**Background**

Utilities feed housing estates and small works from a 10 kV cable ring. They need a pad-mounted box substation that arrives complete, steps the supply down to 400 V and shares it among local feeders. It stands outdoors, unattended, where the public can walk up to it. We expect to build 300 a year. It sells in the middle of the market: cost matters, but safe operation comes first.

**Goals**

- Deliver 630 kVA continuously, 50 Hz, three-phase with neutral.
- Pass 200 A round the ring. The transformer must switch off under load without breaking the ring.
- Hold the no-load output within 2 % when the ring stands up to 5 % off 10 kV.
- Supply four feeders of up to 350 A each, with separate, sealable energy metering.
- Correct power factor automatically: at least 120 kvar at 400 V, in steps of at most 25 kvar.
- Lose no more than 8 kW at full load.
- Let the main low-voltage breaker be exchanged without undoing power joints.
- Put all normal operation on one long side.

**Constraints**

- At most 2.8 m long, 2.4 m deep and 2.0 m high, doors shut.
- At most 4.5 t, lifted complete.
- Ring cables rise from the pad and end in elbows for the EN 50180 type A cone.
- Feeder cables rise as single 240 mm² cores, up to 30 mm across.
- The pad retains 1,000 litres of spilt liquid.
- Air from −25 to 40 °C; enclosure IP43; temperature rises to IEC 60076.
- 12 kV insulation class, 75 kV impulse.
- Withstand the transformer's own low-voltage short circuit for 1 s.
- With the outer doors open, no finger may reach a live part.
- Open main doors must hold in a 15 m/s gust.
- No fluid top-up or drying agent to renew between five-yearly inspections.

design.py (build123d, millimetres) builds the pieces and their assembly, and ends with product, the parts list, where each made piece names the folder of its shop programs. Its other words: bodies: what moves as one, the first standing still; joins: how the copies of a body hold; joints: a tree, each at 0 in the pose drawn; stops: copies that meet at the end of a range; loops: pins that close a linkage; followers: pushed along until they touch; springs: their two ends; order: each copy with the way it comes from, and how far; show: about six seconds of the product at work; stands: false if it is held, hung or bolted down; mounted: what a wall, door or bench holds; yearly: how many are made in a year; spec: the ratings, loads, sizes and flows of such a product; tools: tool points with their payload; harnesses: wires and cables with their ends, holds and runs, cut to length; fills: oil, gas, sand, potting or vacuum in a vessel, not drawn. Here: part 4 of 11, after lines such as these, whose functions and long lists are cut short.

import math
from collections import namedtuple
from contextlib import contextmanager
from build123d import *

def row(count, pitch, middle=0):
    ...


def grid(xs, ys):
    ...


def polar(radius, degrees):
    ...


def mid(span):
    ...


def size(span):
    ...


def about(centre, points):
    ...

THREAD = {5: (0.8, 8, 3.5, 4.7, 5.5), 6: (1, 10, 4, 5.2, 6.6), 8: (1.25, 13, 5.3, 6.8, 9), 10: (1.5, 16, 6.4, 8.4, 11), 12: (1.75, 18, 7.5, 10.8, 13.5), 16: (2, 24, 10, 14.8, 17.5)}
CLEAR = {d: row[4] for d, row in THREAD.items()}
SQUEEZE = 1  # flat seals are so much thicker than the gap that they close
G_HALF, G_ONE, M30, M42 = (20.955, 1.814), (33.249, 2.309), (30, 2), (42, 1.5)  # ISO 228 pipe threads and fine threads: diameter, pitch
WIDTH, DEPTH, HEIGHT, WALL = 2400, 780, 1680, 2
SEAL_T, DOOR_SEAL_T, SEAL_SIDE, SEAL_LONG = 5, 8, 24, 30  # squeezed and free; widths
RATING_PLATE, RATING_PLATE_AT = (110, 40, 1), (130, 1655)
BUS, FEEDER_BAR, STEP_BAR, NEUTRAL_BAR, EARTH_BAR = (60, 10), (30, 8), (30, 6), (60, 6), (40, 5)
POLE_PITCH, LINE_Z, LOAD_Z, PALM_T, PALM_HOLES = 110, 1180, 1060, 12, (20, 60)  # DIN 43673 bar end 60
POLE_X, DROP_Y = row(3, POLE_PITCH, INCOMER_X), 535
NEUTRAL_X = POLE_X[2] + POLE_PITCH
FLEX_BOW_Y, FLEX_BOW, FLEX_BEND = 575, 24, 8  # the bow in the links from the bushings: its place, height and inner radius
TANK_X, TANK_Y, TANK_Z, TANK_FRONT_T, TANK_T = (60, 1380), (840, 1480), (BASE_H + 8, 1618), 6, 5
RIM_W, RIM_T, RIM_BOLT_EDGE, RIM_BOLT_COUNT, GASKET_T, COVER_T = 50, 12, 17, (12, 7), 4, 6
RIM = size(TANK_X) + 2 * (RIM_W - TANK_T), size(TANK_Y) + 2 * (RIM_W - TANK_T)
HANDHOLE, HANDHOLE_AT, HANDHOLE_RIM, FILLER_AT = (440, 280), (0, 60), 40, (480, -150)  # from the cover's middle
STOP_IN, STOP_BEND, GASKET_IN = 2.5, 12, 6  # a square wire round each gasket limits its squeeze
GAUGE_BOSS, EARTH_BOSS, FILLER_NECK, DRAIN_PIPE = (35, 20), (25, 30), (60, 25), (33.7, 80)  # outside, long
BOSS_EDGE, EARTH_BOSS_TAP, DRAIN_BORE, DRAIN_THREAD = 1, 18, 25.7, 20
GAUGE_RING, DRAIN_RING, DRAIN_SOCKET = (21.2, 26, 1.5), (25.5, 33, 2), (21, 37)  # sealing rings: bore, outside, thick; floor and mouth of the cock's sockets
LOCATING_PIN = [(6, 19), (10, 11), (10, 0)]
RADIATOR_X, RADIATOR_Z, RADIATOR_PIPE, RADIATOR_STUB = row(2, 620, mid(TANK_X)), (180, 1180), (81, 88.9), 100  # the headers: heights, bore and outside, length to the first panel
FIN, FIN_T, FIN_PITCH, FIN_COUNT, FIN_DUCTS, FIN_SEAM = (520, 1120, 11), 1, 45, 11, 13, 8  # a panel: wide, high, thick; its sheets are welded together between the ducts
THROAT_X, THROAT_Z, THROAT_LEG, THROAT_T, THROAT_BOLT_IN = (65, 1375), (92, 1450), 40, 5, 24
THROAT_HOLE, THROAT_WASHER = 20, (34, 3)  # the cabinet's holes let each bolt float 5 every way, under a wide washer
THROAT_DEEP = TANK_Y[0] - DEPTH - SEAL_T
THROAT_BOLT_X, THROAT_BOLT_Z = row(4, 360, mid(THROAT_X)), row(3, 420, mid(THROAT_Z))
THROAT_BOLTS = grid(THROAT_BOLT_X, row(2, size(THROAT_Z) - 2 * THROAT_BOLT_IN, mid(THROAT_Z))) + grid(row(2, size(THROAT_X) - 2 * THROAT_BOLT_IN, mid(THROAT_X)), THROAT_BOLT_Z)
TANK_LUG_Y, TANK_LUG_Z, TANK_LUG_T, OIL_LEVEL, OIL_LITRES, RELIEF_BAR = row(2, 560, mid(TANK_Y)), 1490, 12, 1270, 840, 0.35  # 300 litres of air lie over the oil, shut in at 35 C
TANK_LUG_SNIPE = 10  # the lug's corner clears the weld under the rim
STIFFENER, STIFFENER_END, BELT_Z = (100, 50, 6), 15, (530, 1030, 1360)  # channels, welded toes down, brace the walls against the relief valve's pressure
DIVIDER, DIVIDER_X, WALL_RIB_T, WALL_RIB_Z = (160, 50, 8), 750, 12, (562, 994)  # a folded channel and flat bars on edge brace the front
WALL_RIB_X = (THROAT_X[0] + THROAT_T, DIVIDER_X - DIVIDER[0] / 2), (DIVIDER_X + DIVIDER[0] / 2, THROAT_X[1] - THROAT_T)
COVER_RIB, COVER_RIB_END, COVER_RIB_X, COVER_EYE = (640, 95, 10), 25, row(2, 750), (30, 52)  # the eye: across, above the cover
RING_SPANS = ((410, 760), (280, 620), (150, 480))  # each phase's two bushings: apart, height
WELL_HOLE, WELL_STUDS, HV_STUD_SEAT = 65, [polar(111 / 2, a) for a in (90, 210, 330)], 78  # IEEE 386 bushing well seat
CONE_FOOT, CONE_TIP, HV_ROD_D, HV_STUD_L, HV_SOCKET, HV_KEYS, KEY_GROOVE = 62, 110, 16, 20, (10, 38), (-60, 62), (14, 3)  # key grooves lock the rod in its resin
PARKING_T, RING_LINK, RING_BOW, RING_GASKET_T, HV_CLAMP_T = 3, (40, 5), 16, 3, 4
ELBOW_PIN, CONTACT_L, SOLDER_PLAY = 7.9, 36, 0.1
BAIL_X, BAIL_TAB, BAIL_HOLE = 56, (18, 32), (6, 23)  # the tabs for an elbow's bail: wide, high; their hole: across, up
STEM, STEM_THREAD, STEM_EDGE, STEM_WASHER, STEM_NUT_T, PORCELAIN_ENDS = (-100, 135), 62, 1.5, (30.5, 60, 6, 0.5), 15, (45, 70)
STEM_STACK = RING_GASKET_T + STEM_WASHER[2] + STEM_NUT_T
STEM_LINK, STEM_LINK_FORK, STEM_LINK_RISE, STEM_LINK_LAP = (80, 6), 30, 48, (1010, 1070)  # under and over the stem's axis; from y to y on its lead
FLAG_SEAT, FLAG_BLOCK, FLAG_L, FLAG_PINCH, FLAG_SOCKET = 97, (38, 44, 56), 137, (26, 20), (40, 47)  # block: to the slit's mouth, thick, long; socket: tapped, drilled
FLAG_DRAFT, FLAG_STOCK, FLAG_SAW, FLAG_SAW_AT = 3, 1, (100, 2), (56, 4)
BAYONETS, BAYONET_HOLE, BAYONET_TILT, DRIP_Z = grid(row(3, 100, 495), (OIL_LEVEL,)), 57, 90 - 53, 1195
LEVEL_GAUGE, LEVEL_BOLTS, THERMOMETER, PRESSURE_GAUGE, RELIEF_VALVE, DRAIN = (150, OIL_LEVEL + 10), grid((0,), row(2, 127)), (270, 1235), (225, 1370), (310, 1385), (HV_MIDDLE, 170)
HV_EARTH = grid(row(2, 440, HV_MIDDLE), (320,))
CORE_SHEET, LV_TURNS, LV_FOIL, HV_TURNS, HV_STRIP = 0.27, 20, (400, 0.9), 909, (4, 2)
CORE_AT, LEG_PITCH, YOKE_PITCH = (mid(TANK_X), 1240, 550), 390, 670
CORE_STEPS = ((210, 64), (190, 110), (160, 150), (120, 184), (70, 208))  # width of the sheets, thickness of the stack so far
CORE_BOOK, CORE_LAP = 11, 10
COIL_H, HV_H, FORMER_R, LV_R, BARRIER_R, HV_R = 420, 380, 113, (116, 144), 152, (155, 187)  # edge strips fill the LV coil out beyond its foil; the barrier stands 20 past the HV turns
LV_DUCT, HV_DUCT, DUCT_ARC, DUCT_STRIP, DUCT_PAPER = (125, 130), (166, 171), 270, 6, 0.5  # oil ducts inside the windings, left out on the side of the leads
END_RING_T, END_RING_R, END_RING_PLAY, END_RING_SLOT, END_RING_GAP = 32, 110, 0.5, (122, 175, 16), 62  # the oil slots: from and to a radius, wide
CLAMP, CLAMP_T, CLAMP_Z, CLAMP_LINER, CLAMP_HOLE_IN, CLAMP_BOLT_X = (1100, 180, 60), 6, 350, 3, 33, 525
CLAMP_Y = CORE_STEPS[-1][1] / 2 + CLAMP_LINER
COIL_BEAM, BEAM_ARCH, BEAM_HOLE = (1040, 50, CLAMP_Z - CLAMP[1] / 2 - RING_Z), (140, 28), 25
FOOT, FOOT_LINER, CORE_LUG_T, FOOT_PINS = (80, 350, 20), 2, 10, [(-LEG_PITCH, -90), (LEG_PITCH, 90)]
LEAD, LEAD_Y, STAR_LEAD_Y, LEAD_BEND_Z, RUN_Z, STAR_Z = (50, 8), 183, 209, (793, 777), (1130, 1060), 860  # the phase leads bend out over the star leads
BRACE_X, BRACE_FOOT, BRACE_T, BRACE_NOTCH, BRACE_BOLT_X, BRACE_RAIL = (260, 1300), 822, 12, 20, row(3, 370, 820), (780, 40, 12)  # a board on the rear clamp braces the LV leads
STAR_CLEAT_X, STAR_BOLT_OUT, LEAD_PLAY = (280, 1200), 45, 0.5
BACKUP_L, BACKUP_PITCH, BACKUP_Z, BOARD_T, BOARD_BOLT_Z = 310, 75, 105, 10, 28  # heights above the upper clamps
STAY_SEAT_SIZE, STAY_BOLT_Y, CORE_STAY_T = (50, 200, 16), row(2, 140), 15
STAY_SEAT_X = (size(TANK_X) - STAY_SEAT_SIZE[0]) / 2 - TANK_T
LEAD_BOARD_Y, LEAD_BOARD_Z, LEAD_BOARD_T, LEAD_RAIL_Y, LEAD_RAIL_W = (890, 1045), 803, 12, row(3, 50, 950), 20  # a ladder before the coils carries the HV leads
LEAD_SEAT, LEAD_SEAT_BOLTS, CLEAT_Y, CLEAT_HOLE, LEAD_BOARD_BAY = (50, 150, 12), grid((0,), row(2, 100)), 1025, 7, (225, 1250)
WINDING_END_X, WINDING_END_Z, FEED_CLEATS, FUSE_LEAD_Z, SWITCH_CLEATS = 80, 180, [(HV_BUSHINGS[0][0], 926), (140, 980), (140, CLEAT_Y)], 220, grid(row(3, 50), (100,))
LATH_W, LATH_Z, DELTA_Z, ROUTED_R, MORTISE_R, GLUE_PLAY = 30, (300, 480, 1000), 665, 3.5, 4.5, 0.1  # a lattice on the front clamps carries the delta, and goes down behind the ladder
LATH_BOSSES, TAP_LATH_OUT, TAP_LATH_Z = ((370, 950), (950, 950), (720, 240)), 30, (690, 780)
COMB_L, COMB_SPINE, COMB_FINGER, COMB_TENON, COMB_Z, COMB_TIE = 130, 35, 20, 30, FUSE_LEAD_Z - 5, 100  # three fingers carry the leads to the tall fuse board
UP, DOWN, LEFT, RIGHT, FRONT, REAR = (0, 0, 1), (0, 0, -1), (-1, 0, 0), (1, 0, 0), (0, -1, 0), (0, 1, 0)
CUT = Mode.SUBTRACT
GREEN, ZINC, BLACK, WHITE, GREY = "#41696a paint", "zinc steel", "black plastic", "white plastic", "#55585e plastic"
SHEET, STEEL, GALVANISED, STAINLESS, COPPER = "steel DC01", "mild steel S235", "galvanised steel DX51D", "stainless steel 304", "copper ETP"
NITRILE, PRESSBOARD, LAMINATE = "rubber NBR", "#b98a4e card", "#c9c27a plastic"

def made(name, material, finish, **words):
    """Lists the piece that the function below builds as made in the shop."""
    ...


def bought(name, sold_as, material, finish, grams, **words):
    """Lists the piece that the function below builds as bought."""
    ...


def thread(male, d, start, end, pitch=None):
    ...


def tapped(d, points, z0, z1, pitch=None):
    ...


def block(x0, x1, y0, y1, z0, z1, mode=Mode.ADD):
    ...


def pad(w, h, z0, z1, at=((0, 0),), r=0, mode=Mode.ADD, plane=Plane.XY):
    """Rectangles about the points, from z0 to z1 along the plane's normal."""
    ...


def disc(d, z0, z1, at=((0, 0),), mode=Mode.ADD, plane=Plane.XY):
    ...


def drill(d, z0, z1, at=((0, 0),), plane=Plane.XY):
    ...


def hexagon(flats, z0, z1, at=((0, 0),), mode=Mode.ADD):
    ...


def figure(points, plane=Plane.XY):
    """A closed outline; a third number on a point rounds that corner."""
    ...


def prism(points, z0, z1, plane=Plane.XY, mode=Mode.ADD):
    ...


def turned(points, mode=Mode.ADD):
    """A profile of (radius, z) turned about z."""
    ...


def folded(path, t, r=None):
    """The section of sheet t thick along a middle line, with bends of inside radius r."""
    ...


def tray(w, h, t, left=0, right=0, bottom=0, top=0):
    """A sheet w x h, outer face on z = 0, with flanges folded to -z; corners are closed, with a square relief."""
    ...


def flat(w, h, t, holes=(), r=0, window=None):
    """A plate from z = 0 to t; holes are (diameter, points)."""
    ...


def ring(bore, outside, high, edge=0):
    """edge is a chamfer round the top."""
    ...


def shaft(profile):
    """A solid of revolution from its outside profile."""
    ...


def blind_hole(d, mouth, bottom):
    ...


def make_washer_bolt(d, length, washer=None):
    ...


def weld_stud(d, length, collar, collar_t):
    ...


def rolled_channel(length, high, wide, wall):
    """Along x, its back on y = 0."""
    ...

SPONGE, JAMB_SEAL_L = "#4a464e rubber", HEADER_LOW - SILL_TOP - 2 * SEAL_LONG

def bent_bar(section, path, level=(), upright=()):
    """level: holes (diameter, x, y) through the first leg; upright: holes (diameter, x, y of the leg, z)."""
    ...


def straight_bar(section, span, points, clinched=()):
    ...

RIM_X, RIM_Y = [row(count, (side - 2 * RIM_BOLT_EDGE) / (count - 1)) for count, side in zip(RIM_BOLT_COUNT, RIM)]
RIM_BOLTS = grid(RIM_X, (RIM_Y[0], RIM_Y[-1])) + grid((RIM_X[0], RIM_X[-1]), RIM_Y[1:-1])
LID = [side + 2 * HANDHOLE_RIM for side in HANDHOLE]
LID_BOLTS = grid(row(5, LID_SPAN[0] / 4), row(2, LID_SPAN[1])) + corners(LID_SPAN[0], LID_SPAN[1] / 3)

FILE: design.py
def radiator_panel():
    """Two pressed sheets, welded round the edge and along the seams between their upright ducts."""
    (wide, high, thick), pitch = FIN, FIN[0] / FIN_DUCTS
    seams, long = grid(row(FIN_DUCTS - 1, pitch), (0,)), size(RADIATOR_Z) - RADIATOR_PIPE[1] - 20
    dimples = grid([x for x, _ in seams if abs(x) > RADIATOR_PIPE[1] / 2 + FIN_SEAM], [y for end in row(2, size(RADIATOR_Z)) for y in row(2, pitch, end)])
    with BuildPart() as panel:
        pad(wide, high, *row(2, thick), r=12)
        pad(wide - 2 * FIN_T, high - 2 * FIN_T, *row(2, thick - 2 * FIN_T), r=12 - FIN_T, mode=CUT)
        for length, points in ((long, seams), (FIN_SEAM, dimples)):
            pad(FIN_SEAM + 2 * FIN_T, length + 2 * FIN_T, *row(2, thick), points)
            for way in (-1, 1):
                pad(FIN_SEAM, length, way * FIN_T, way * thick / 2, points, mode=CUT)
        drill(RADIATOR_PIPE[0], *row(2, thick), grid((0,), row(2, size(RADIATOR_Z))))
    return panel.part


@bought("Radiator", "weld-on transformer radiator, 11 pressed and seam-welded panels 520 wide at 45, headers 88.9 at 1000, tested at 2 bar", SHEET, GREEN, 127000)
def make_radiator():
    """Its headers lie along z, from the tank's wall."""
    (bore, outside), headers = RADIATOR_PIPE, grid((0,), row(2, size(RADIATOR_Z)))
    panels = [RADIATOR_STUB + k * FIN_PITCH for k in range(FIN_COUNT)]
    end, eye = panels[-1] + 25, (FIN[1] / 2 + 35, mid(panels[FIN_COUNT // 2 - 1:]))
    with BuildPart() as radiator:
        disc(outside, 0, end, headers)
        with Locations(*[(0, y, z) for _, y in headers for z in panels]):
            Cylinder(outside, FIN[2] - 2 * FIN_T, mode=CUT)
        block(-30, 30, headers[1][1], eye[0] + 30, eye[1] - 5, eye[1] + 5)  # lifting eye
        drill(30, eye[1] - 5, eye[1] + 5, [(0, eye[0])])
        drill(bore, 0, end - 4, headers)
        with Locations(*[(0, 0, z) for z in panels]):
            add(radiator_panel())
    return radiator.part


def hoop_path(x, y, t):
    """A rectangle of square bar that ends short of where it starts."""
    return [(t, -y), (x, -y), (x, y), (-x, y), (-x, -y), (-t, -y)]


def hoop(path, t, bend):
    with BuildPart() as frame:
        prism(folded(path, t, bend - t / 2), -t / 2, t / 2)
    return frame.part


@made("Long rim bar", STEEL, GREEN)
def make_long_rim_bar():
    return flat(RIM[0], RIM_W, RIM_T, [(10, grid(RIM_X, (RIM_W / 2 - RIM_BOLT_EDGE,)))])  # tapped M10


@made("Short rim bar", STEEL, GREEN)
def make_short_rim_bar():
    return flat(RIM[1] - 2 * RIM_W, RIM_W, RIM_T, [(10, grid(RIM_Y[1:-1], (RIM_W / 2 - RIM_BOLT_EDGE,)))])  # tapped M10


def cover_gasket(sides, window, hole, bolts_at):
    return flat(*[side - 2 * GASKET_IN for side in sides], GASKET_T + SQUEEZE, [(hole, bolts_at)], STOP_BEND, window)


@made("Cover gasket", NITRILE, "black rubber")
def make_cover_gasket():
    return cover_gasket(RIM, [side - 2 * RIM_W for side in RIM], 12, RIM_BOLTS)


def stop_path(sides):
    return hoop_path(*[side / 2 - STOP_IN for side in sides], GASKET_T)


@made("Cover stop", STEEL, GREEN)
def make_cover_stop():
    return hoop(stop_path(RIM), GASKET_T, STOP_BEND)


@made("Handhole stop", STEEL, GREEN)
def make_handhole_stop():
    return hoop(stop_path(LID), GASKET_T, STOP_BEND)


@made("Tank cover", STEEL, GREEN)
def make_tank_cover():
    with BuildPart() as cover:
        pad(*RIM, 0, COVER_T, r=5)
        drill(12, 0, COVER_T, RIM_BOLTS)
        pad(*HANDHOLE, 0, COVER_T, [HANDHOLE_AT], 12, CUT)
        drill(44, 0, COVER_T, [FILLER_AT])
    return cover.part


@made("Cover rib", STEEL, GREEN)
def make_cover_rib():
    """Stiffens the cover, and takes the sling that lifts it."""
    long, high, t = COVER_RIB
    with BuildPart() as rib:
        prism([(-long / 2, 0), (long / 2, 0), (long / 2, COVER_RIB_END, 10), (0, high, 120), (-long / 2, COVER_RIB_END, 10)], *row(2, t))
        drill(COVER_EYE[0], *row(2, t), [(0, COVER_EYE[1])])
    return rib.part


@made("Handhole rim", STEEL, GREEN)
def make_handhole_rim():
    return flat(*LID, RIM_T, [(8, LID_BOLTS)], 12, HANDHOLE)  # tapped M8


@made("Handhole gasket", NITRILE, "black rubber")
def make_handhole_gasket():
    return cover_gasket(LID, HANDHOLE, CLEAR[8], LID_BOLTS)


@made("Handhole lid", STEEL, GREEN)
def make_handhole_lid():
    return flat(*LID, COVER_T, [(CLEAR[8], LID_BOLTS)], 12)


@made("Filler neck", STEEL, GREEN)
def make_filler_neck():
    return ring(M42[0], *FILLER_NECK, BOSS_EDGE)  # threaded M42 x 1.5


@bought("Filler plug", "screw plug DIN908 M42x1.5, steel, hexagon socket 22", STEEL, ZINC, 210, threads=[thread(True, 42, (0, 0, 0), (0, 0, -16), 1.5)])
def make_filler_plug():
    with BuildPart() as plug:
        disc(49, 0, 5)
        disc(42, -16, 0)
        hexagon(22, -5.5, 5, mode=CUT)
    return plug.part


@bought("Filler ring", "sealing ring DIN 7603 42 x 49 x 2", "copper", "copper", 9)
def make_filler_ring():
    return ring(42.2, 49, 2)


def throat_angle(length, bolts_at):
    """Rolled angle along x, mitred at both ends: one leg on z = 0 toward the cabinet, the other up to the tank. Tapped M10."""
    with BuildPart() as angle:
        for wide, high in ((THROAT_LEG, THROAT_T), (THROAT_T, THROAT_DEEP)):
            prism([(-length / 2, 0), (length / 2, 0), (length / 2 - wide, wide), (wide - length / 2, wide)], 0, high)
        drill(10, 0, THROAT_T, grid(bolts_at, (THROAT_BOLT_IN,)))
    return angle.part


@made("Throat rail", STEEL, GREEN)
def make_throat_rail():
    return throat_angle(size(THROAT_X), [x - mid(THROAT_X) for x in THROAT_BOLT_X])


@made("Throat post", STEEL, GREEN)
def make_throat_post():
    return throat_angle(size(THROAT_Z), [z - mid(THROAT_Z) for z in THROAT_BOLT_Z])


@made("Throat gasket", "rubber EPDM", SPONGE)
def make_throat_gasket():
    """Keeps the rain out of the joint; the tank's bolts in its skids set the squeeze."""
    sides = size(THROAT_X), size(THROAT_Z)
    return flat(*sides, SEAL_T + SQUEEZE, [(CLEAR[10], about((-mid(THROAT_X), -mid(THROAT_Z)), THROAT_BOLTS))], 3, [side - 2 * THROAT_LEG for side in sides])


@bought("Throat bolt", "hexagon bolt M10x20 8.8 with captive wide washer 34 x 3", "steel", ZINC, 42, threads=[thread(True, 10, (0, 0, 0), (0, 0, THROAT_WASHER[1] - 20))])
def make_throat_bolt():
    return make_washer_bolt(10, 20, THROAT_WASHER)


def stiffener(length):
    with BuildPart() as channel:
        rolled_channel(length, *STIFFENER)
    return channel.part


def divider(length):
    wide, deep, t = DIVIDER
    x = (wide - t) / 2
    with BuildPart() as channel:
        prism(folded([(-x, -deep), (-x, -t / 2), (x, -t / 2), (x, -deep)], t, 1.5 * t), *row(2, length), Plane.XZ)
    return channel.part


@made("Throat divider", STEEL, GREEN)
def make_throat_divider():
    return divider(size(THROAT_Z) - 2 * THROAT_T)


@made("Divider head", STEEL, GREEN)
def make_divider_head():
    """Carries the divider on from the throat to the rim."""
    return divider(TANK_Z[1] - THROAT_Z[1])


@made("HV wall rib", STEEL, GREEN)
def make_hv_wall_rib():
    return flat(size(WALL_RIB_X[0]), WALL_RIB_T, DIVIDER[1])


@made("LV wall rib", STEEL, GREEN)
def make_lv_wall_rib():
    return flat(size(WALL_RIB_X[1]), WALL_RIB_T, DIVIDER[1])


@made("Side stiffener", STEEL, GREEN)
def make_side_stiffener():
    return stiffener(size(TANK_Z) - 2 * STIFFENER_END)


@made("Rear stiffener", STEEL, GREEN)
def make_rear_stiffener():
    return stiffener(size(TANK_X) - 2 * STIFFENER_END)


@made("Tank lifting lug", STEEL, GREEN)
def make_tank_lifting_lug():
    """Stands by a corner of the tank and runs up to the rim, which takes its moment off the wall"""
    ledge, top = RIM_W - TANK_T, TANK_Z[1] - TANK_LUG_Z
    with BuildPart() as lug:
        prism([(0, -100), (115, -25, 30), (115, 45, 30), (ledge, 45, 15), (ledge, top), (TANK_LUG_SNIPE, top), (0, top - TANK_LUG_SNIPE)], *row(2, TANK_LUG_T))
        drill(36, *row(2, TANK_LUG_T), [(75, 5)])
    return lug.part

@made("Locating pin", STEEL, "bare steel")
def make_locating_pin():
    with BuildPart() as pin:
        shaft(LOCATING_PIN)
    return pin.part


@made("Stay seat", STEEL, "bare steel")
def make_stay_seat():
    return flat(*STAY_SEAT_SIZE, [(12, grid((0,), STAY_BOLT_Y))])  # tapped M12


@made("Gauge boss", STEEL, GREEN)
def make_gauge_boss():
    return ring(G_HALF[0], *GAUGE_BOSS, BOSS_EDGE)  # tapped G1/2


BOSS_TAP_DRILL, BOSS_DRILLED = 10 - THREAD[10][0], EARTH_BOSS_TAP + 3 * THREAD[10][0]


def tapped_boss(d, top):
    with BuildPart() as boss:
        disc(d, 0, top)
        chamfer(boss.edges().sort_by(Axis.Z)[-1], BOSS_EDGE)
        blind_hole(BOSS_TAP_DRILL, top, top - BOSS_DRILLED)
        drill(10, top - EARTH_BOSS_TAP, top)  # tapped M10
    return boss.part


@made("Earth boss", STAINLESS, "stainless steel")
def make_earth_boss():
    return tapped_boss(*EARTH_BOSS)


@made("HV earth bar", COPPER, "copper")
def make_hv_earth_bar():
    return flat(480, *EARTH_BAR, [(CLEAR[10], grid(row(9, (HV_EARTH[1][0] - HV_EARTH[0][0]) / 8), (0,)))])


DRAIN_END = [(G_ONE[0] / 2 - 1.5, DRAIN_PIPE[1]), (G_ONE[0] / 2, DRAIN_PIPE[1] - 1.5), (G_ONE[0] / 2, DRAIN_PIPE[1] - DRAIN_THREAD - 4), (DRAIN_PIPE[0] / 2, DRAIN_PIPE[1] - DRAIN_THREAD - 5)]


@made("Drain nipple", STEEL, GREEN, threads=[thread(True, G_ONE[0], (0, 0, DRAIN_PIPE[1] - DRAIN_THREAD), (0, 0, DRAIN_PIPE[1]), G_ONE[1])])
def make_drain_nipple():
    with BuildPart() as nipple:
        shaft([*DRAIN_END, (DRAIN_PIPE[0] / 2, 0)])
        drill(DRAIN_BORE, 0, DRAIN_PIPE[1])
    return nipple.part


@made("Venting plate", STAINLESS, "stainless steel")
def make_venting_plate():
    """Says to pull the relief valve's ring until the pressure gauge reads zero, before a fuse is drawn."""
    return flat(*RATING_PLATE, r=2)


@made("Parking stand", STEEL, GREEN)
def make_parking_stand():
    with BuildPart() as stand:
        tray(64, 70, PARKING_T, left=22, right=22)
        pad(20, 100, -PARKING_T, 0, [(0, 30)], 9.9, CUT)
    return stand.part


@made("Drip tray", SHEET, GREEN)
def make_drip_tray():
    with BuildPart() as pan:
        tray(300, 110, WALL, *[20] * 4)
    return pan.part


DRAIN_VALVE = "oil drain cock, brass, G1 both ends, with lever"


@bought("Drain valve", DRAIN_VALVE, "brass", "nickel", 420, threads=[thread(False, G_ONE[0], (0, 0, way * DRAIN_SOCKET[1]), (0, 0, way * DRAIN_SOCKET[0]), G_ONE[1]) for way in (-1, 1)])
def make_drain_valve():
    floor, mouth = DRAIN_SOCKET
    with BuildPart() as body:
        disc(40, -floor, floor)
        disc(17, -37.5, 0, plane=Plane.XZ)
        for way in (-1, 1):
            hexagon(40, way * (floor - 1), way * mouth)
            drill(G_ONE[0], way * floor, way * mouth)
        drill(25, -mouth, mouth)
        Sphere(17.65, mode=CUT)
        drill(10.2, -38, 0, plane=Plane.XZ)
    return body.part


@bought("Drain lever", DRAIN_VALVE, "steel", "red", 120)
def make_drain_lever():
    with BuildPart() as lever:
        Sphere(17.5)
        disc(10, -46, 0, plane=Plane.XZ)
        drill(25, -20, 20, plane=Plane.YZ)
        prism(folded([(-10, 39.5), (13, 39.5), (30, 55), (60, 55)], 3), -9.5, 9.5)
    return lever.part


@bought("Drain washer", "flat sealing washer for G1, aramid fibre bound with nitrile, 2 thick", "vulcanised fibre", "#3f6f5a plastic", 1)
def make_drain_washer():
    return ring(*DRAIN_RING)


@bought("Drain plug", "hexagon screw plug G1 with captive nitrile face seal, ISO 1179", "brass", "nickel", 210, threads=[thread(True, G_ONE[0], (0, 0, 0), (0, 0, -14), G_ONE[1])])
def make_drain_plug():
    with BuildPart() as plug:
        disc(G_ONE[0], -14, 0)
        disc(40, 0, 5)
        hexagon(27, 5, 15)
    return plug.part


@bought("Gauge ring", "sealing ring DIN 7603 21 x 26 x 1.5", "copper", "copper", 2.4)
def make_gauge_ring():
    return ring(*GAUGE_RING)


GAUGE_THREAD = [thread(True, G_HALF[0], (0, 0, 0), (0, 0, -15), G_HALF[1])]


def dial_gauge(d, probe):
    with BuildPart() as gauge:
        disc(G_HALF[0], -15, 0)
        hexagon(27, 0, 14)
        turned([(0, 14), (d / 2, 14, 3), (d / 2, 42), (d / 2 - 3, 42), (d / 2 - 3, 38), (0, 38)])
        prism([(-2, -6), (2, -6), (0, d / 2 - 8)], 38, 39)
        if probe:
            disc(10, -probe, -15)
    return gauge.part


@bought("Oil thermometer", "dial thermometer 80, 0 to 120 C, G1/2 pocket", STAINLESS, "stainless steel", 260, threads=GAUGE_THREAD)
def make_oil_thermometer():
    return dial_gauge(80, 85)


@bought("Pressure gauge", "back-entry pressure and vacuum gauge 63, -0.7 to 0.7 bar, G1/2", STAINLESS, "stainless steel", 150, threads=GAUGE_THREAD)
def make_pressure_gauge():
    return dial_gauge(63, 0)


@bought("Relief valve", "pressure relief valve 35 kPa with pull ring, G1/2", "brass", "brass", 140, threads=GAUGE_THREAD)
def make_relief_valve():
    with BuildPart() as valve:
        turned([(6, -15), (G_HALF[0] / 2, -15), (G_HALF[0] / 2, 0), (12, 0), (12, 45), (3, 45), (3, 54), (0, 54), (0, 10), (6, 10)])
        hexagon(27, 0, 10)
        disc(32, -1.5, 1.5, [(0, 67)], plane=Plane.YZ)
        drill(25, -1.5, 1.5, [(0, 67)], Plane.YZ)
    return valve.part


@bought("Oil level gauge", "oil level gauge 127 mm centres, M12", "aluminium and clear pa6", "black", 149, threads=[thread(True, 12, (x, y, 0), (x, y, -21)) for x, y in LEVEL_BOLTS])
def make_oil_level_gauge():
    with BuildPart() as gauge:
        pad(35, 159, 0, 17, r=8)
        pad(17.5, 101, 15, 17, mode=CUT)
        disc(12, -21, 0, LEVEL_BOLTS)
        hexagon(18, 17, 22, LEVEL_BOLTS)
    return gauge.part


# ---- Bushings and fuses. z = 0 is the tank's outer face

@made("HV bushing", "cast epoxy", "#8a3b22 plastic")
def make_hv_bushing():
    with BuildPart() as body:  # EN 50180 outer cone, type A
        shaft([(20, 3 - HV_STUD_SEAT, 3), (31, -10), (31, 3), (45, 3), (45, 17), (33, 17), (31, 40, 3), (24.25, 40), (24.25, CONE_FOOT), (16.25, CONE_FOOT), (15.5, CONE_TIP)])
        drill(HV_ROD_D, -HV_STUD_SEAT, CONE_TIP)
        for z in HV_KEYS:
            turned(key_groove(z))
    return body.part


def key_groove(z):
    (d, wide), r = KEY_GROOVE, HV_ROD_D / 2 + 1
    return [(d / 2, z), (r, z), (r, z + wide), (d / 2, z + wide)]


HV_STUD = [(4, -HV_STUD_SEAT - HV_STUD_L), (5, 1 - HV_STUD_SEAT - HV_STUD_L), (5, -HV_STUD_SEAT), (HV_ROD_D / 2, -HV_STUD_SEAT)]


@made("HV conductor", COPPER, "copper", threads=[thread(True, 10, (0, 0, -HV_STUD_SEAT - 3), (0, 0, -HV_STUD_SEAT - HV_STUD_L))])
def make_hv_conductor():
    with BuildPart() as rod:
        shaft([*HV_STUD, (HV_ROD_D / 2, CONE_TIP)])
        blind_hole(HV_SOCKET[0], CONE_TIP, CONE_TIP - HV_SOCKET[1])  # reamed for the contact socket
        for z in HV_KEYS:
            turned(key_groove(z), CUT)
    return rod.part


@bought("Contact socket", "solder-in socket 10 x 36 with snap-in louvre band for a 7.9 pin, silver-plated, 250 A", "beryllium copper", "silver", 9)
def make_contact_socket():
    d, long, r = HV_SOCKET[0] - SOLDER_PLAY, CONTACT_L, ELBOW_PIN / 2
    with BuildPart() as socket:
        disc(d, -long, 0)
        drill(ELBOW_PIN + 0.2, -long, 0)
        for angle in range(0, 360, 45):  # the pin presses each louvre back by 0.15
            prism([(r + 0.3, -26), (r + 0.3, -8), (r - 0.15, -17)], -0.8, 0.8, Plane.XZ.rotated((0, 0, angle)))
    return socket.part


@made("HV bushing gasket", NITRILE, "black rubber")
def make_hv_bushing_gasket():
    return ring(62, 90, RING_GASKET_T + SQUEEZE)


@made("HV bushing clamp", STAINLESS, "stainless steel")
def make_hv_bushing_clamp():
    (wide, high), t, root = BAIL_TAB, HV_CLAMP_T, BAIL_X - 2 * HV_CLAMP_T
    with BuildPart() as plate:
        prism([(*polar(94, a), 24) for a in (90, 210, 330)], 0, HV_CLAMP_T)
        drill(68, 0, HV_CLAMP_T)
        drill(CLEAR[10], 0, HV_CLAMP_T, WELL_STUDS)
        for turn in (0, 180):  # the elbow's bail hooks into two tabs
            pad(BAIL_X, wide + 2 * t, 0, t, [(root + BAIL_X / 2, 0)], mode=CUT, plane=Plane.XY.rotated((0, 0, turn)))
            prism(folded([(root - t, t / 2), (BAIL_X, t / 2), (BAIL_X, high)], t), *row(2, wide), Plane.XZ.rotated((0, 0, turn)))
        drill(BAIL_HOLE[0], -BAIL_X - t, BAIL_X + t, [(0, BAIL_HOLE[1])], Plane.YZ)
    return plate.part


@bought("Bushing stud", "weld stud M10 x 35, ISO 13918 PD, steel 4.8", STEEL, "bare steel", 19, threads=[thread(True, 10, (0, 0, 4), (0, 0, 35))])
def make_bushing_stud():
    return weld_stud(10, 35, 13, 4)


@bought("Bushing cap", "push-on cap for an outer cone A", "rubber EPDM", "#d9442c rubber", 30)
def make_bushing_cap():
    with BuildPart() as cap:
        turned([(15.8, CONE_FOOT), (24, CONE_FOOT), (24, CONE_FOOT + 4), (19.5, CONE_FOOT + 4), (18.5, CONE_TIP + 4, 3), (0, CONE_TIP + 4), (0, CONE_TIP + 1), (15, CONE_TIP + 1)])
    return cap.part


def ring_link(phase):
    apart = RING_SPANS[phase][0]
    return flat(apart + 26, *RING_LINK, [(CLEAR[10], grid(row(2, apart), (0,)))], 12)


@bought("Ring link L1", "laminated expansion connector 40 x 5, 0.2 copper foils with press-welded, rounded ends, 400 A", COPPER, "copper", 790)
def make_ring_link_l1():
    """The longest link has a bow, so that the wall can breathe without straining its bushings."""
    (wide, t), apart = RING_LINK, RING_SPANS[0][0]
    half = apart / 2 + 13
    with BuildPart() as link:
        prism(folded(about((0, t / 2), [(-half, 0), (-2 * RING_BOW, 0), (0, RING_BOW), (2 * RING_BOW, 0), (half, 0)]), t, FLEX_BEND), *row(2, wide), Plane.XZ)
        pad(2 * half, wide, 0, 2 * RING_BOW, r=12, mode=Mode.INTERSECT)
        drill(CLEAR[10], 0, t, grid(row(2, apart), (0,)))
    return link.part


@made("Ring link L2", COPPER, "copper")
def make_ring_link_l2():
    return ring_link(1)


@made("Ring link L3", COPPER, "copper")
def make_ring_link_l3():
    return ring_link(2)


GLAZE = "#5a2c1c plastic"


@made("LV outer porcelain", "porcelain", GLAZE)
def make_lv_outer_porcelain():
    with BuildPart() as body:
        turned([(16, -20), (26.5, -20, 2), (26.5, 3), (45, 3, 2), (45, 20, 5), (34, 26, 4), (34, 38, 4), (45, 42, 3), (45, 52, 4), (33, 60, 4), (33, 70, 2), (16, 70)])
    return body.part


@made("LV inner porcelain", "porcelain", GLAZE)
def make_lv_inner_porcelain():
    with BuildPart() as body:
        turned([(16, -45), (35, -45, 3), (45, -30, 5), (45, -9, 2), (28, -9), (28, -23), (16, -23)])
    return body.part


@made("LV bushing gasket", NITRILE, "black rubber")
def make_lv_bushing_gasket():
    return ring(53, 86, RING_GASKET_T + SQUEEZE)


@made("Stem gasket", NITRILE, "black rubber")
def make_stem_gasket():
    return ring(30, 60, RING_GASKET_T + SQUEEZE)


@made("Stem washer", "brass C360", "brass")
def make_stem_washer():
    return ring(*STEM_WASHER)


@made("LV stem", COPPER, "copper", threads=[thread(True, M30[0], (0, 0, end), (0, 0, end - math.copysign(STEM_THREAD, end)), M30[1]) for end in STEM])
def make_lv_stem():
    with BuildPart() as stem:
        disc(M30[0], *STEM)
        chamfer(stem.edges().filter_by(GeomType.CIRCLE), STEM_EDGE)
    return stem.part


@bought("Thin nut M30", "thin hexagon nut M30x2, brass", "brass", "brass", 140, threads=tapped(30, [(0, 0)], 0, 15, 2))
def make_thin_nut_m30():
    with BuildPart() as nut:
        hexagon(46, 0, 15)
        drill(30, 0, 15)
    return nut.part


def flag_forging(stock=0):
    """Parted on y = 0, with stock on the faces that are milled."""
    left, (right, thick, long) = -BUS[0] / 2, FLAG_BLOCK
    with BuildPart() as forging:
        extrude(figure([(left, 0, 4), (right, 0, 4), (right, long, 4), (left, long)], Plane.XZ), amount=thick / 2 + stock, taper=FLAG_DRAFT)
        extrude(figure([(left, long / 2), (-left, long / 2), (-left, FLAG_L, 4), (left, FLAG_L, 4)], Plane.XZ), amount=PALM_T / 2 + stock, taper=FLAG_DRAFT)
        if stock:  # the palm's root
            fillet(forging.edges().sort_by_distance((0, -PALM_T / 2 - stock, long))[0], 2.5)
        mirror(about=Plane.XZ)
    return forging.part


@made("Bushing flag", "brass CW617N", "brass", threads=tapped(M30[0], [(0, 0)], 0, FLAG_SOCKET[0], M30[1]))
def make_bushing_flag():
    half = FLAG_BLOCK[1] / 2
    with BuildPart() as flag:
        add(flag_forging())
        drill(M30[0] - M30[1], 0, FLAG_SOCKET[1])
        drill(M30[0], 0, FLAG_SOCKET[0])
        drill(FLAG_SAW[0], -FLAG_SAW[1] / 2, FLAG_SAW[1] / 2, [FLAG_SAW_AT], Plane.XZ)
        drill(8, -half, half, [FLAG_PINCH], Plane.XZ)  # tapped M8 below the slit
        drill(CLEAR[8], -half, 0, [FLAG_PINCH], Plane.XZ)
        drill(CLEAR[12], -PALM_T, PALM_T, [(0, FLAG_L - v) for v in PALM_HOLES], Plane.XZ)  # DIN 43673 bar end 60
    return flag.part


BAYONET = "bayonet fuse holder 15 kV with flapper valve and 65 A link"
BAYONET_AXIS = Plane(Pos(0, 0, 8.5) * Rot(-BAYONET_TILT, 0, 0))
BAYONET_CONTACTS, BAYONET_SCREW = (-175, -255), 32


@bought("Bayonet holder", BAYONET, "PPS-GF40 with copper contacts", BLACK, 610, threads=[thread(True, 56, (0, 0, -6), (0, 0, 9), 3)])
def make_bayonet_holder():
    with BuildPart() as holder:
        disc(34, -278, 55, plane=BAYONET_AXIS)
        pad(100, 100, -9, 9, mode=CUT)
        disc(56, -9, 9)
        disc(82, -19, -9)
        disc(46, -130, -90, plane=BAYONET_AXIS)
        for z, way in zip(BAYONET_CONTACTS, (-1, 1)):
            disc(38, z - 11, z + 11, plane=BAYONET_AXIS)
            pad(3, 42, z - 11, z + 11, [(0, way * 21)], plane=BAYONET_AXIS)
            disc(10, -6, 5.5, [(way * BAYONET_SCREW, z)], plane=Plane(BAYONET_AXIS.location * Plane.YZ.location))  # terminal screw M6
        drill(22, -278, 55, plane=BAYONET_AXIS)
        drill(40, -126, -94, plane=BAYONET_AXIS)
        pad(26, 2, -121, -94, [(0, 13)], plane=BAYONET_AXIS)  # the flapper springs shut behind the carrier, and holds back warm oil
    return holder.part


@bought("Bayonet carrier", BAYONET, "GRP, brass and nitrile", "#b8321f plastic", 330)
def make_bayonet_carrier():
    with BuildPart() as carrier:
        turned([(0, -288), (7, -288), (7, -278), (10.9, -278), (10.9, -160), (8, -155), (8, 20), (10.95, 25), (10.95, 55), (21, 55), (21, 63), (12, 68), (12, 85), (0, 85)])
        disc(38, -5, 5, [(-20, 92)], plane=Plane.YZ)
        drill(22, -12, 12, [(-22, 94)], Plane.YZ)
    return carrier.part


@bought("Bayonet gasket", BAYONET, NITRILE, "black rubber", 10)
def make_bayonet_gasket():
    return ring(56, 82, 3)


@bought("Bayonet nut", BAYONET, "PPS-GF40", BLACK, 25, threads=tapped(56, [(0, 0)], 0, 8, 3))
def make_bayonet_nut():
    with BuildPart() as nut:
        hexagon(72, 0, 8)
        drill(56, 0, 8)
    return nut.part


BACKUP_END, BACKUP_BOSS = BACKUP_L / 2 + BOARD_T, 14


@bought("Backup fuse", "oil-immersed current-limiting fuse 12 kV 125 A 50 kA", "GRP, sand and silver", "#c9a15a plastic", 1500, threads=[thread(False, 8, (0, 0, way * BACKUP_END), (0, 0, way * (BACKUP_END - 18))) for way in (-1, 1)])
def make_backup_fuse():
    with BuildPart() as fuse:
        disc(50, -BACKUP_L / 2, BACKUP_L / 2)
        disc(BACKUP_BOSS, -BACKUP_END, BACKUP_END)  # its terminals reach through the boards
        for way in (-1, 1):
            disc(54, way * (BACKUP_L / 2 - 25), way * BACKUP_L / 2)
            drill(8, way * (BACKUP_END - 18), way * BACKUP_END)
    return fuse.part


def fuse_board(cleats):
    wide, narrow, top = CLAMP_Y + CLAMP[2] - 3, BACKUP_PITCH + 30, FUSE_LEAD_Z + 18 if cleats else BACKUP_Z + 28
    with BuildPart() as board:
        prism([(-wide, 0), (wide, 0), (wide, 46), (narrow, top, 10), (-narrow, top, 10), (-wide, 46)], 0, BOARD_T)
        drill(BACKUP_BOSS + 0.25, 0, BOARD_T, grid(row(3, BACKUP_PITCH), (BACKUP_Z,)))
        drill(CLEAR[10], 0, BOARD_T, grid(row(2, 2 * CLAMP_Y + CLAMP[2]), (BOARD_BOLT_Z,)))
        if cleats:
            drill(CLEAT_HOLE, 0, BOARD_T, grid(row(3, BACKUP_PITCH), (FUSE_LEAD_Z,)))
            pad(COMB_TENON + 2 * (ROUTED_R + MORTISE_R), BOARD_T + GLUE_PLAY, 0, BOARD_T, grid(row(2, BACKUP_PITCH), (COMB_Z - BOARD_T / 2,)), MORTISE_R, CUT)
    return board.part


@made("Fuse board", "laminated pressboard", PRESSBOARD)
def make_fuse_board():
    return fuse_board(False)


@made("Tall fuse board", "laminated pressboard", PRESSBOARD)
def make_tall_fuse_board():
    return fuse_board(True)


@made("Lead comb", "laminated pressboard", PRESSBOARD)
def make_lead_comb():
    """Two tenons go through the tall fuse board."""
    with BuildPart() as comb:
        with BuildSketch() as outline:
            Rectangle(2 * BACKUP_PITCH + COMB_FINGER, COMB_SPINE, align=(Align.CENTER, Align.MIN))
            with GridLocations(BACKUP_PITCH, 0, 3, 1):
                Rectangle(COMB_FINGER, COMB_L, align=(Align.CENTER, Align.MIN))
            with GridLocations(BACKUP_PITCH, 0, 2, 1):
                Rectangle(COMB_TENON, BOARD_T + 4, align=(Align.CENTER, Align.MAX))
            fillet(outline.vertices(), ROUTED_R)
        extrude(amount=BOARD_T)
    return comb.part


LEAD_SEATS = grid(row(2, 2 * STAY_SEAT_X, mid(TANK_X)), (mid(LEAD_BOARD_Y),))


@made("Lead board seat", STEEL, "bare steel")
def make_lead_board_seat():
    return flat(*LEAD_SEAT, [(10, LEAD_SEAT_BOLTS)])  # tapped M10


@made("Lead board", "laminated pressboard", PRESSBOARD)
def make_lead_board():
    origin, gaps = (-mid(TANK_X), -mid(LEAD_BOARD_Y)), [mid(pair) for pair in zip(LEAD_RAIL_Y, LEAD_RAIL_Y[1:])]
    with BuildPart() as board:
        pad(2 * STAY_SEAT_X + 36, size(LEAD_BOARD_Y), 0, LEAD_BOARD_T, r=6)
        pad(500, LEAD_RAIL_Y[1] - LEAD_RAIL_Y[0] - LEAD_RAIL_W, 0, LEAD_BOARD_T, about(origin, grid(row(2, 530, mid(TANK_X)), gaps)), 6, CUT)
        drill(CLEAR[10], 0, LEAD_BOARD_T, about(origin, [p for seat in LEAD_SEATS for p in about(seat, LEAD_SEAT_BOLTS)]))
        drill(CLEAT_HOLE, 0, LEAD_BOARD_T, about(origin, FEED_CLEATS))
        bay = 2 * (LEAD_BOARD_Y[1] - LEAD_RAIL_Y[-1]) - LEAD_RAIL_W  # the lattice passes with its leads
        pad(size(LEAD_BOARD_BAY), bay, 0, LEAD_BOARD_T, about(origin, [(mid(LEAD_BOARD_BAY), LEAD_BOARD_Y[1])]), 6, CUT)
    return board.part


@made("Lead frame", "laminated pressboard", PRESSBOARD)
def make_lead_frame():
    """Tied to its laths, the HV leads keep their distances under a short circuit's forces."""
    origin, (bottom, low, high), ends = (-mid(TANK_X), -LEAD_BOARD_Z), LATH_Z, DELTA_X[::2]
    laths = [((ends[0], COIL_X[2] + WINDING_END_X), (bottom, bottom)), (ends, (low, low)), (ends, (high, high))]
    for x, tap in zip(DELTA_X, TAP_LATH_X):
        laths += [((x, x), (bottom, high)), ((x, tap), TAP_LATH_Z[1:] * 2), ((tap, tap), TAP_LATH_Z)]
    laths += [((x, x), sorted((z, high if z > low else bottom))) for x, z in LATH_BOSSES]
    with BuildPart() as frame:
        with BuildSketch() as outline:
            for xs, zs in laths:
                with Locations(*about(origin, [(mid(xs), mid(zs))])):
                    Rectangle(size(xs) + LATH_W, size(zs) + LATH_W)
            fillet(outline.vertices(), 10)
        extrude(amount=BOARD_T)
        drill(CLEAR[10], 0, BOARD_T, about(origin, LATH_BOSSES))
    return frame.part


LATH_BOSS = EARTH_BOSS[0], CORE_AT[1] - CLAMP_Y - CLAMP_T - LEAD_BOARD_Y[1]


@made("Lead frame boss", STEEL, "#8c3a2a paint")
def make_lead_frame_boss():
    return tapped_boss(*LATH_BOSS)


# ---- Core and coils

CORE_STEEL = "grain-oriented electrical steel"


def core_stack(outline):
    """Step-lap books of mitred sheets; outline gives a sheet from half its width and the shift of its joints."""
    faces, books = [0, *[thick / 2 for _, thick in CORE_STEPS]], []
    for (wide, _), span in zip(CORE_STEPS, zip(faces, faces[1:])):
        count = math.ceil(size(span) / CORE_BOOK)
        books += [(wide, row(2, size(span) / count, z)) for z in row(count, size(span) / count, mid(span))]
    with BuildPart() as stack:
        for k, (wide, (z0, z1)) in enumerate(books):
            for side in (-1, 1):
                prism(outline(wide / 2, side * (-1) ** k * CORE_LAP / 2), side * z0, side * z1)
    return stack.part


@made("Core yoke", CORE_STEEL, "#6d7078 paint")
def make_core_yoke():
    return core_stack(lambda h, e: [(-LEG_PITCH - h - e, h), (h - LEG_PITCH - e, -h), (-h - e, -h), (0, e), (h + e, -h), (LEG_PITCH - h + e, -h), (LEG_PITCH + h + e, h)])


@made("Core outer leg", CORE_STEEL, "#6d7078 paint")
def make_core_outer_leg():
    end = YOKE_PITCH / 2
    return core_stack(lambda h, e: [(-h, h - end + e), (h, e - end - h), (h, end + h - e), (-h, end - h - e)])


@made("Core middle leg", CORE_STEEL, "#6d7078 paint")
def make_core_middle_leg():
    end = YOKE_PITCH / 2
    return core_stack(lambda h, e: [(-h, h - end - e), (0, -end - e), (h, h - end - e), (h, end - h + e), (0, end + e), (-h, end - h + e)])


@made("Core clamp", STEEL, "#8c3a2a paint")
def make_core_clamp():
    long, high, deep = CLAMP
    with BuildPart() as channel:
        pad(long, high, -deep, 0)
        pad(long, high - 2 * CLAMP_T, -deep, -CLAMP_T, mode=CUT)
        drill(CLEAR[16], -CLAMP_T, 0, grid(row(2, 2 * CLAMP_BOLT_X), (0,)))
        drill(CLEAR[16], -high / 2, high / 2, grid([*row(2, LEG_PITCH), *row(2, 2 * LEG_PITCH), *row(2, 2 * CLAMP_BOLT_X)], (-CLAMP_HOLE_IN,)), Plane.XZ)
    return channel.part


@made("Clamp liner", "pressboard", PRESSBOARD)
def make_clamp_liner():
    return flat(2 * LEG_PITCH + CORE_STEPS[0][0], CLAMP[1], CLAMP_LINER)


@made("Core foot", STEEL, "#8c3a2a paint")
def make_core_foot():
    return flat(*FOOT, [(16, grid((0,), row(2, 2 * (CLAMP_Y + CLAMP_HOLE_IN)))), (22, [(0, y) for _, y in FOOT_PINS])])  # tapped M16


@made("Foot liner", "pressboard", PRESSBOARD)
def make_foot_liner():
    return flat(FOOT[0] + 10, 2 * (CLAMP_Y + CLAMP[2]), FOOT_LINER, [(CLEAR[16], grid((0,), row(2, 2 * (CLAMP_Y + CLAMP_HOLE_IN))))])


@made("Core lifting lug", STEEL, "#8c3a2a paint")
def make_core_lifting_lug():
    with BuildPart() as lug:
        prism([(-27, 0), (27, 0), (27, 90, 20), (-27, 90, 20)], 0, CORE_LUG_T)
        drill(24, 0, CORE_LUG_T, [(0, 62)])
        drill(10, 0, CORE_LUG_T, [(0, BOARD_BOLT_Z)])  # tapped M10
    return lug.part


@made("Core stay", STEEL, "#8c3a2a paint")
def make_core_stay():
    reach, y = STAY_SEAT_X - CLAMP_BOLT_X, CLAMP_Y + CLAMP_HOLE_IN
    with BuildPart() as stay:
        prism([(-22, -y - 22, 8), (22, -y - 22, 8), (reach + 18, -95, 8), (reach + 18, 95, 8), (22, y + 22, 8), (-22, y + 22, 8)], 0, CORE_STAY_T)
        drill(16, 0, CORE_STAY_T, grid((0,), (-y, y)))  # tapped M16
        drill(CLEAR[12], 0, CORE_STAY_T, grid((reach,), STAY_BOLT_Y))
    return stay.part


LEAD_ROOTS = [r + (bar + 0.5) * LEAD[1] for bar, r in enumerate(LV_R)]  # a bar is welded across the foil's whole width at its start, and another at its finish


def coil_outline(r, bar):
    """A turn of radius r, which swells toward +y over the start bar (0) or the finish bar (1)."""
    centre, nose = Vector(LEAD[0] / 2, LEAD_ROOTS[bar]), r - LV_R[bar] + LEAD[1] / 2
    normal = centre.normalized().rotate(Axis.Z, -math.degrees(math.acos((r - nose) / centre.length)))
    with BuildSketch(mode=Mode.PRIVATE) as outline:
        with BuildLine():
            RadiusArc((0, -r), normal * r, -r)
            Line(normal * r, centre + normal * nose)
            RadiusArc(centre + normal * nose, centre + (0, nose), -nose)
            mirror(about=Plane.YZ)
            Line((-centre.X, centre.Y + nose), (centre.X, centre.Y + nose))
        make_face()
    return outline.sketch


def coil_layer(radii, bar, high, mode=Mode.ADD):
    extrude(coil_outline(radii[1], bar) - coil_outline(radii[0], bar), amount=high / 2, both=True, mode=mode)


def duct_layer(radii, high, mode=Mode.ADD):
    section = figure([(radii[0], -high / 2), (radii[1], -high / 2), (radii[1], high / 2), (radii[0], high / 2)], Plane.XZ.rotated((0, 0, 270 - DUCT_ARC / 2)))
    revolve(section, Axis.Z, DUCT_ARC, mode=mode)


def duct_strips(count, arc, high):
    with PolarLocations(BARRIER_R, count, 270 - arc / 2, arc, endpoint=arc < 360):
        Box(HV_R[1] - LV_R[0], DUCT_STRIP, high)


def inner_duct_band(radii, high, count):
    with BuildPart() as band:
        duct_strips(count, DUCT_ARC - 6, high)
        duct_layer(radii, high, Mode.INTERSECT)
        duct_layer((radii[0], radii[0] + DUCT_PAPER), high)
    return band.part


@made("Coil former", "insulation winding", PRESSBOARD)
def make_coil_former():
    return ring(2 * FORMER_R, 2 * LV_R[0], COIL_H)


@made("LV winding", "copper winding", "copper")
def make_lv_winding():
    with BuildPart() as winding:
        coil_layer(LV_R, 0, COIL_H)
        duct_layer(LV_DUCT, COIL_H, CUT)
    return winding.part


@bought("LV duct band", "cooling duct band 420 wide: pressboard strips 4.5 x 6 at 50, glued on 0.5 paper", "pressboard", PRESSBOARD, 310)
def make_lv_duct_band():
    return inner_duct_band(LV_DUCT, COIL_H, 13)


@bought("Duct band", "cooling duct band 420 wide: pressboard strips 7.5 x 6 at 55, glued on 0.5 paper", "pressboard", PRESSBOARD, 560)
def make_duct_band():
    with BuildPart() as band:
        duct_strips(16, 360, COIL_H)
        coil_layer((LV_R[1], BARRIER_R), 1, COIL_H, Mode.INTERSECT)
        coil_layer((LV_R[1], LV_R[1] + DUCT_PAPER), 1, COIL_H)
    return band.part


@made("Coil barrier", "insulation winding", PRESSBOARD)
def make_coil_barrier():
    with BuildPart() as barrier:
        coil_layer((BARRIER_R, HV_R[0]), 1, COIL_H)
    return barrier.part


@made("HV winding", "copper winding", "copper")
def make_hv_winding():
    with BuildPart() as winding:
        coil_layer(HV_R, 1, HV_H)
        duct_layer(HV_DUCT, HV_H, CUT)
    return winding.part


@bought("HV duct band", "cooling duct band 380 wide: pressboard strips 4.5 x 6 at 50, glued on 0.5 paper", "pressboard", PRESSBOARD, 370)
def make_hv_duct_band():
    return inner_duct_band(HV_DUCT, HV_H, 17)


END_RING_STEP = (COIL_H - HV_H) / 2


@made("Coil end ring", "laminated pressboard", PRESSBOARD)
def make_coil_end_ring():
    """Its rim bears on the HV winding, and its recess on the LV winding. Being slit, it springs over the leg, and centres the coil, which has 3 of play."""
    *span, wide = END_RING_SLOT
    with BuildPart() as end:
        extrude(coil_outline(HV_R[1], 1), amount=END_RING_T, dir=UP)
        extrude(Pos(0, 0, END_RING_T) * coil_outline(HV_R[0] + END_RING_PLAY, 1), amount=END_RING_STEP, dir=DOWN, mode=CUT)
        drill(2 * END_RING_R, 0, END_RING_T)
        pad(END_RING_GAP, HV_R[1], 0, END_RING_T, [(0, HV_R[1])], mode=CUT)  # for the LV leads
        with BuildSketch() as slots:  # oil passes into all three ducts
            with PolarLocations(mid(span), 19, 270 - DUCT_ARC / 2, DUCT_ARC, endpoint=True):
                SlotOverall(size(span), wide)
        extrude(slots.sketch, amount=END_RING_T, mode=CUT)
    return end.part


@made("Coil beam", "densified wood", "beech")
def make_coil_beam():
    with BuildPart() as beam:  # between a clamp and the coils; leads and oil pass through its arches
        pad(*COIL_BEAM[:2], 0, COIL_BEAM[2])
        pad(BEAM_ARCH[0], COIL_BEAM[1], 0, BEAM_ARCH[1], grid(row(3, LEG_PITCH), (0,)), mode=CUT)
        drill(BEAM_HOLE, 0, COIL_BEAM[2], grid(row(2, LEG_PITCH), (0,)))
    return beam.part


COIL_X = row(3, LEG_PITCH, CORE_AT[0])
DELTA_X = [x - WINDING_END_X / 2 for x in COIL_X]  # the line leads come down between a winding's start and its taps
TAP_LATH_X, LATH_FACE = [x + TAP_LATH_OUT for x in COIL_X], LEAD_BOARD_Y[1] - BOARD_T
OVER_Z, OVER_X = LINE_Z + (PALM_T + LEAD[1]) / 2, (*POLE_X[:2], COIL_X[2], NEUTRAL_X)


def coil_lead_path(bar, y, top):
    """Up the foil's whole width, out under the clamp, and up behind it."""
    return about((CORE_AT[1], 0), [(LEAD_ROOTS[bar], CORE_AT[2] - LV_FOIL[0] / 2), (LEAD_ROOTS[bar], LEAD_BEND_Z[bar]), (y, LEAD_BEND_Z[bar]), (y, top)])


def bushing_lead_path(y, bottom):
    """From a bushing's link over the yoke, and down behind it."""
    return [(STEM_LINK_LAP[0], OVER_Z), (CORE_AT[1] + y, OVER_Z), (CORE_AT[1] + y, bottom)]


def braced_lead(path, z):
    """A bolt goes through its brazed lap into the brace board."""
    return bent_bar(LEAD, path, upright=[(CLEAR[10], 0, path[-1][0], z)])


def cross_lead(phase):
    apart = POLE_X[phase] - COIL_X[phase]
    return flat(apart + LEAD[0], *LEAD, [(CLEAR[10], grid(row(2, apart), (0,)))])


STAR_X, STAR_BOLT_X = (COIL_X[0] - LEAD[0] / 2, NEUTRAL_X + LEAD[0] / 2), [x + STAR_BOLT_OUT for x in COIL_X]
LONG_COIL_LEAD, COIL_LEAD, STAR_LEAD = [coil_lead_path(bar, y, z + LEAD[0] / 2) for bar, y, z in ((0, LEAD_Y, RUN_Z[0]), (0, LEAD_Y, RUN_Z[1]), (1, STAR_LEAD_Y, STAR_Z))]
BUSHING_LEADS = {name: bushing_lead_path(y, z - LEAD[0] / 2) for name, y, z in (("L1", LEAD_Y, RUN_Z[0]), ("L2", LEAD_Y, RUN_Z[1]), ("L3", LEAD_Y + LEAD[1], RUN_Z[1]), ("N", STAR_LEAD_Y, STAR_Z))}
LEAD_LAPS = [*[(x, z) for phase, z in enumerate(RUN_Z) for x in (COIL_X[phase], POLE_X[phase])], (COIL_X[2], RUN_Z[1])]
BRACE_Z, BRACE_FACE = (BRACE_FOOT, OVER_Z + LEAD[1] / 2), CORE_AT[1] + LEAD_Y - LEAD[1] / 2
BRACE_BOLTS = grid(BRACE_BOLT_X, (CORE_AT[2] + CLAMP_Z + (CLAMP[1] - BRACE_RAIL[1]) / 2 - CLAMP_T,))
STAR_CLEAT_T = STAR_LEAD_Y - LEAD_Y - LEAD[1]


@made("Long coil lead", COPPER, "copper")
def make_long_coil_lead():
    return braced_lead(LONG_COIL_LEAD, RUN_Z[0])


@made("Cross lead L1", COPPER, "copper")
def make_cross_lead_l1():
    return cross_lead(0)


@made("Bushing lead L1", COPPER, "copper")
def make_bushing_lead_l1():
    return braced_lead(BUSHING_LEADS["L1"], RUN_Z[0])


@made("Coil lead", COPPER, "copper")
def make_coil_lead():
    return braced_lead(COIL_LEAD, RUN_Z[1])


@made("Cross lead L2", COPPER, "copper")
def make_cross_lead_l2():
    return cross_lead(1)


@made("Bushing lead L2", COPPER, "copper")
def make_bushing_lead_l2():
    return braced_lead(BUSHING_LEADS["L2"], RUN_Z[1])


@made("Bushing lead L3", COPPER, "copper")
def make_bushing_lead_l3():
    return braced_lead(BUSHING_LEADS["L3"], RUN_Z[1])


@made("Star lead", COPPER, "copper")
def make_star_lead():
    return bent_bar(LEAD, STAR_LEAD)


@made("Star bar", COPPER, "copper")
def make_star_bar():
    return straight_bar(LEAD, STAR_X, grid(STAR_BOLT_X, (0,)))


@made("Bushing lead N", COPPER, "copper")
def make_bushing_lead_n():
    return bent_bar(LEAD, BUSHING_LEADS["N"])


FORK_Y, LINK_TOP, LINK_LAP_Z = TANK_Y[0] + PORCELAIN_ENDS[0] + STEM_STACK + STEM_LINK[1] / 2, LINE_Z + STEM_LINK_RISE, BRACE_Z[1] + STEM_LINK[1] / 2
STEM_LINK_PATH = [(FORK_Y, LINE_Z - STEM_LINK_FORK), (FORK_Y, LINK_TOP), (STEM_LINK_LAP[0] - 45, LINK_TOP), (STEM_LINK_LAP[0] - 10, LINK_LAP_Z), (STEM_LINK_LAP[1], LINK_LAP_Z)]
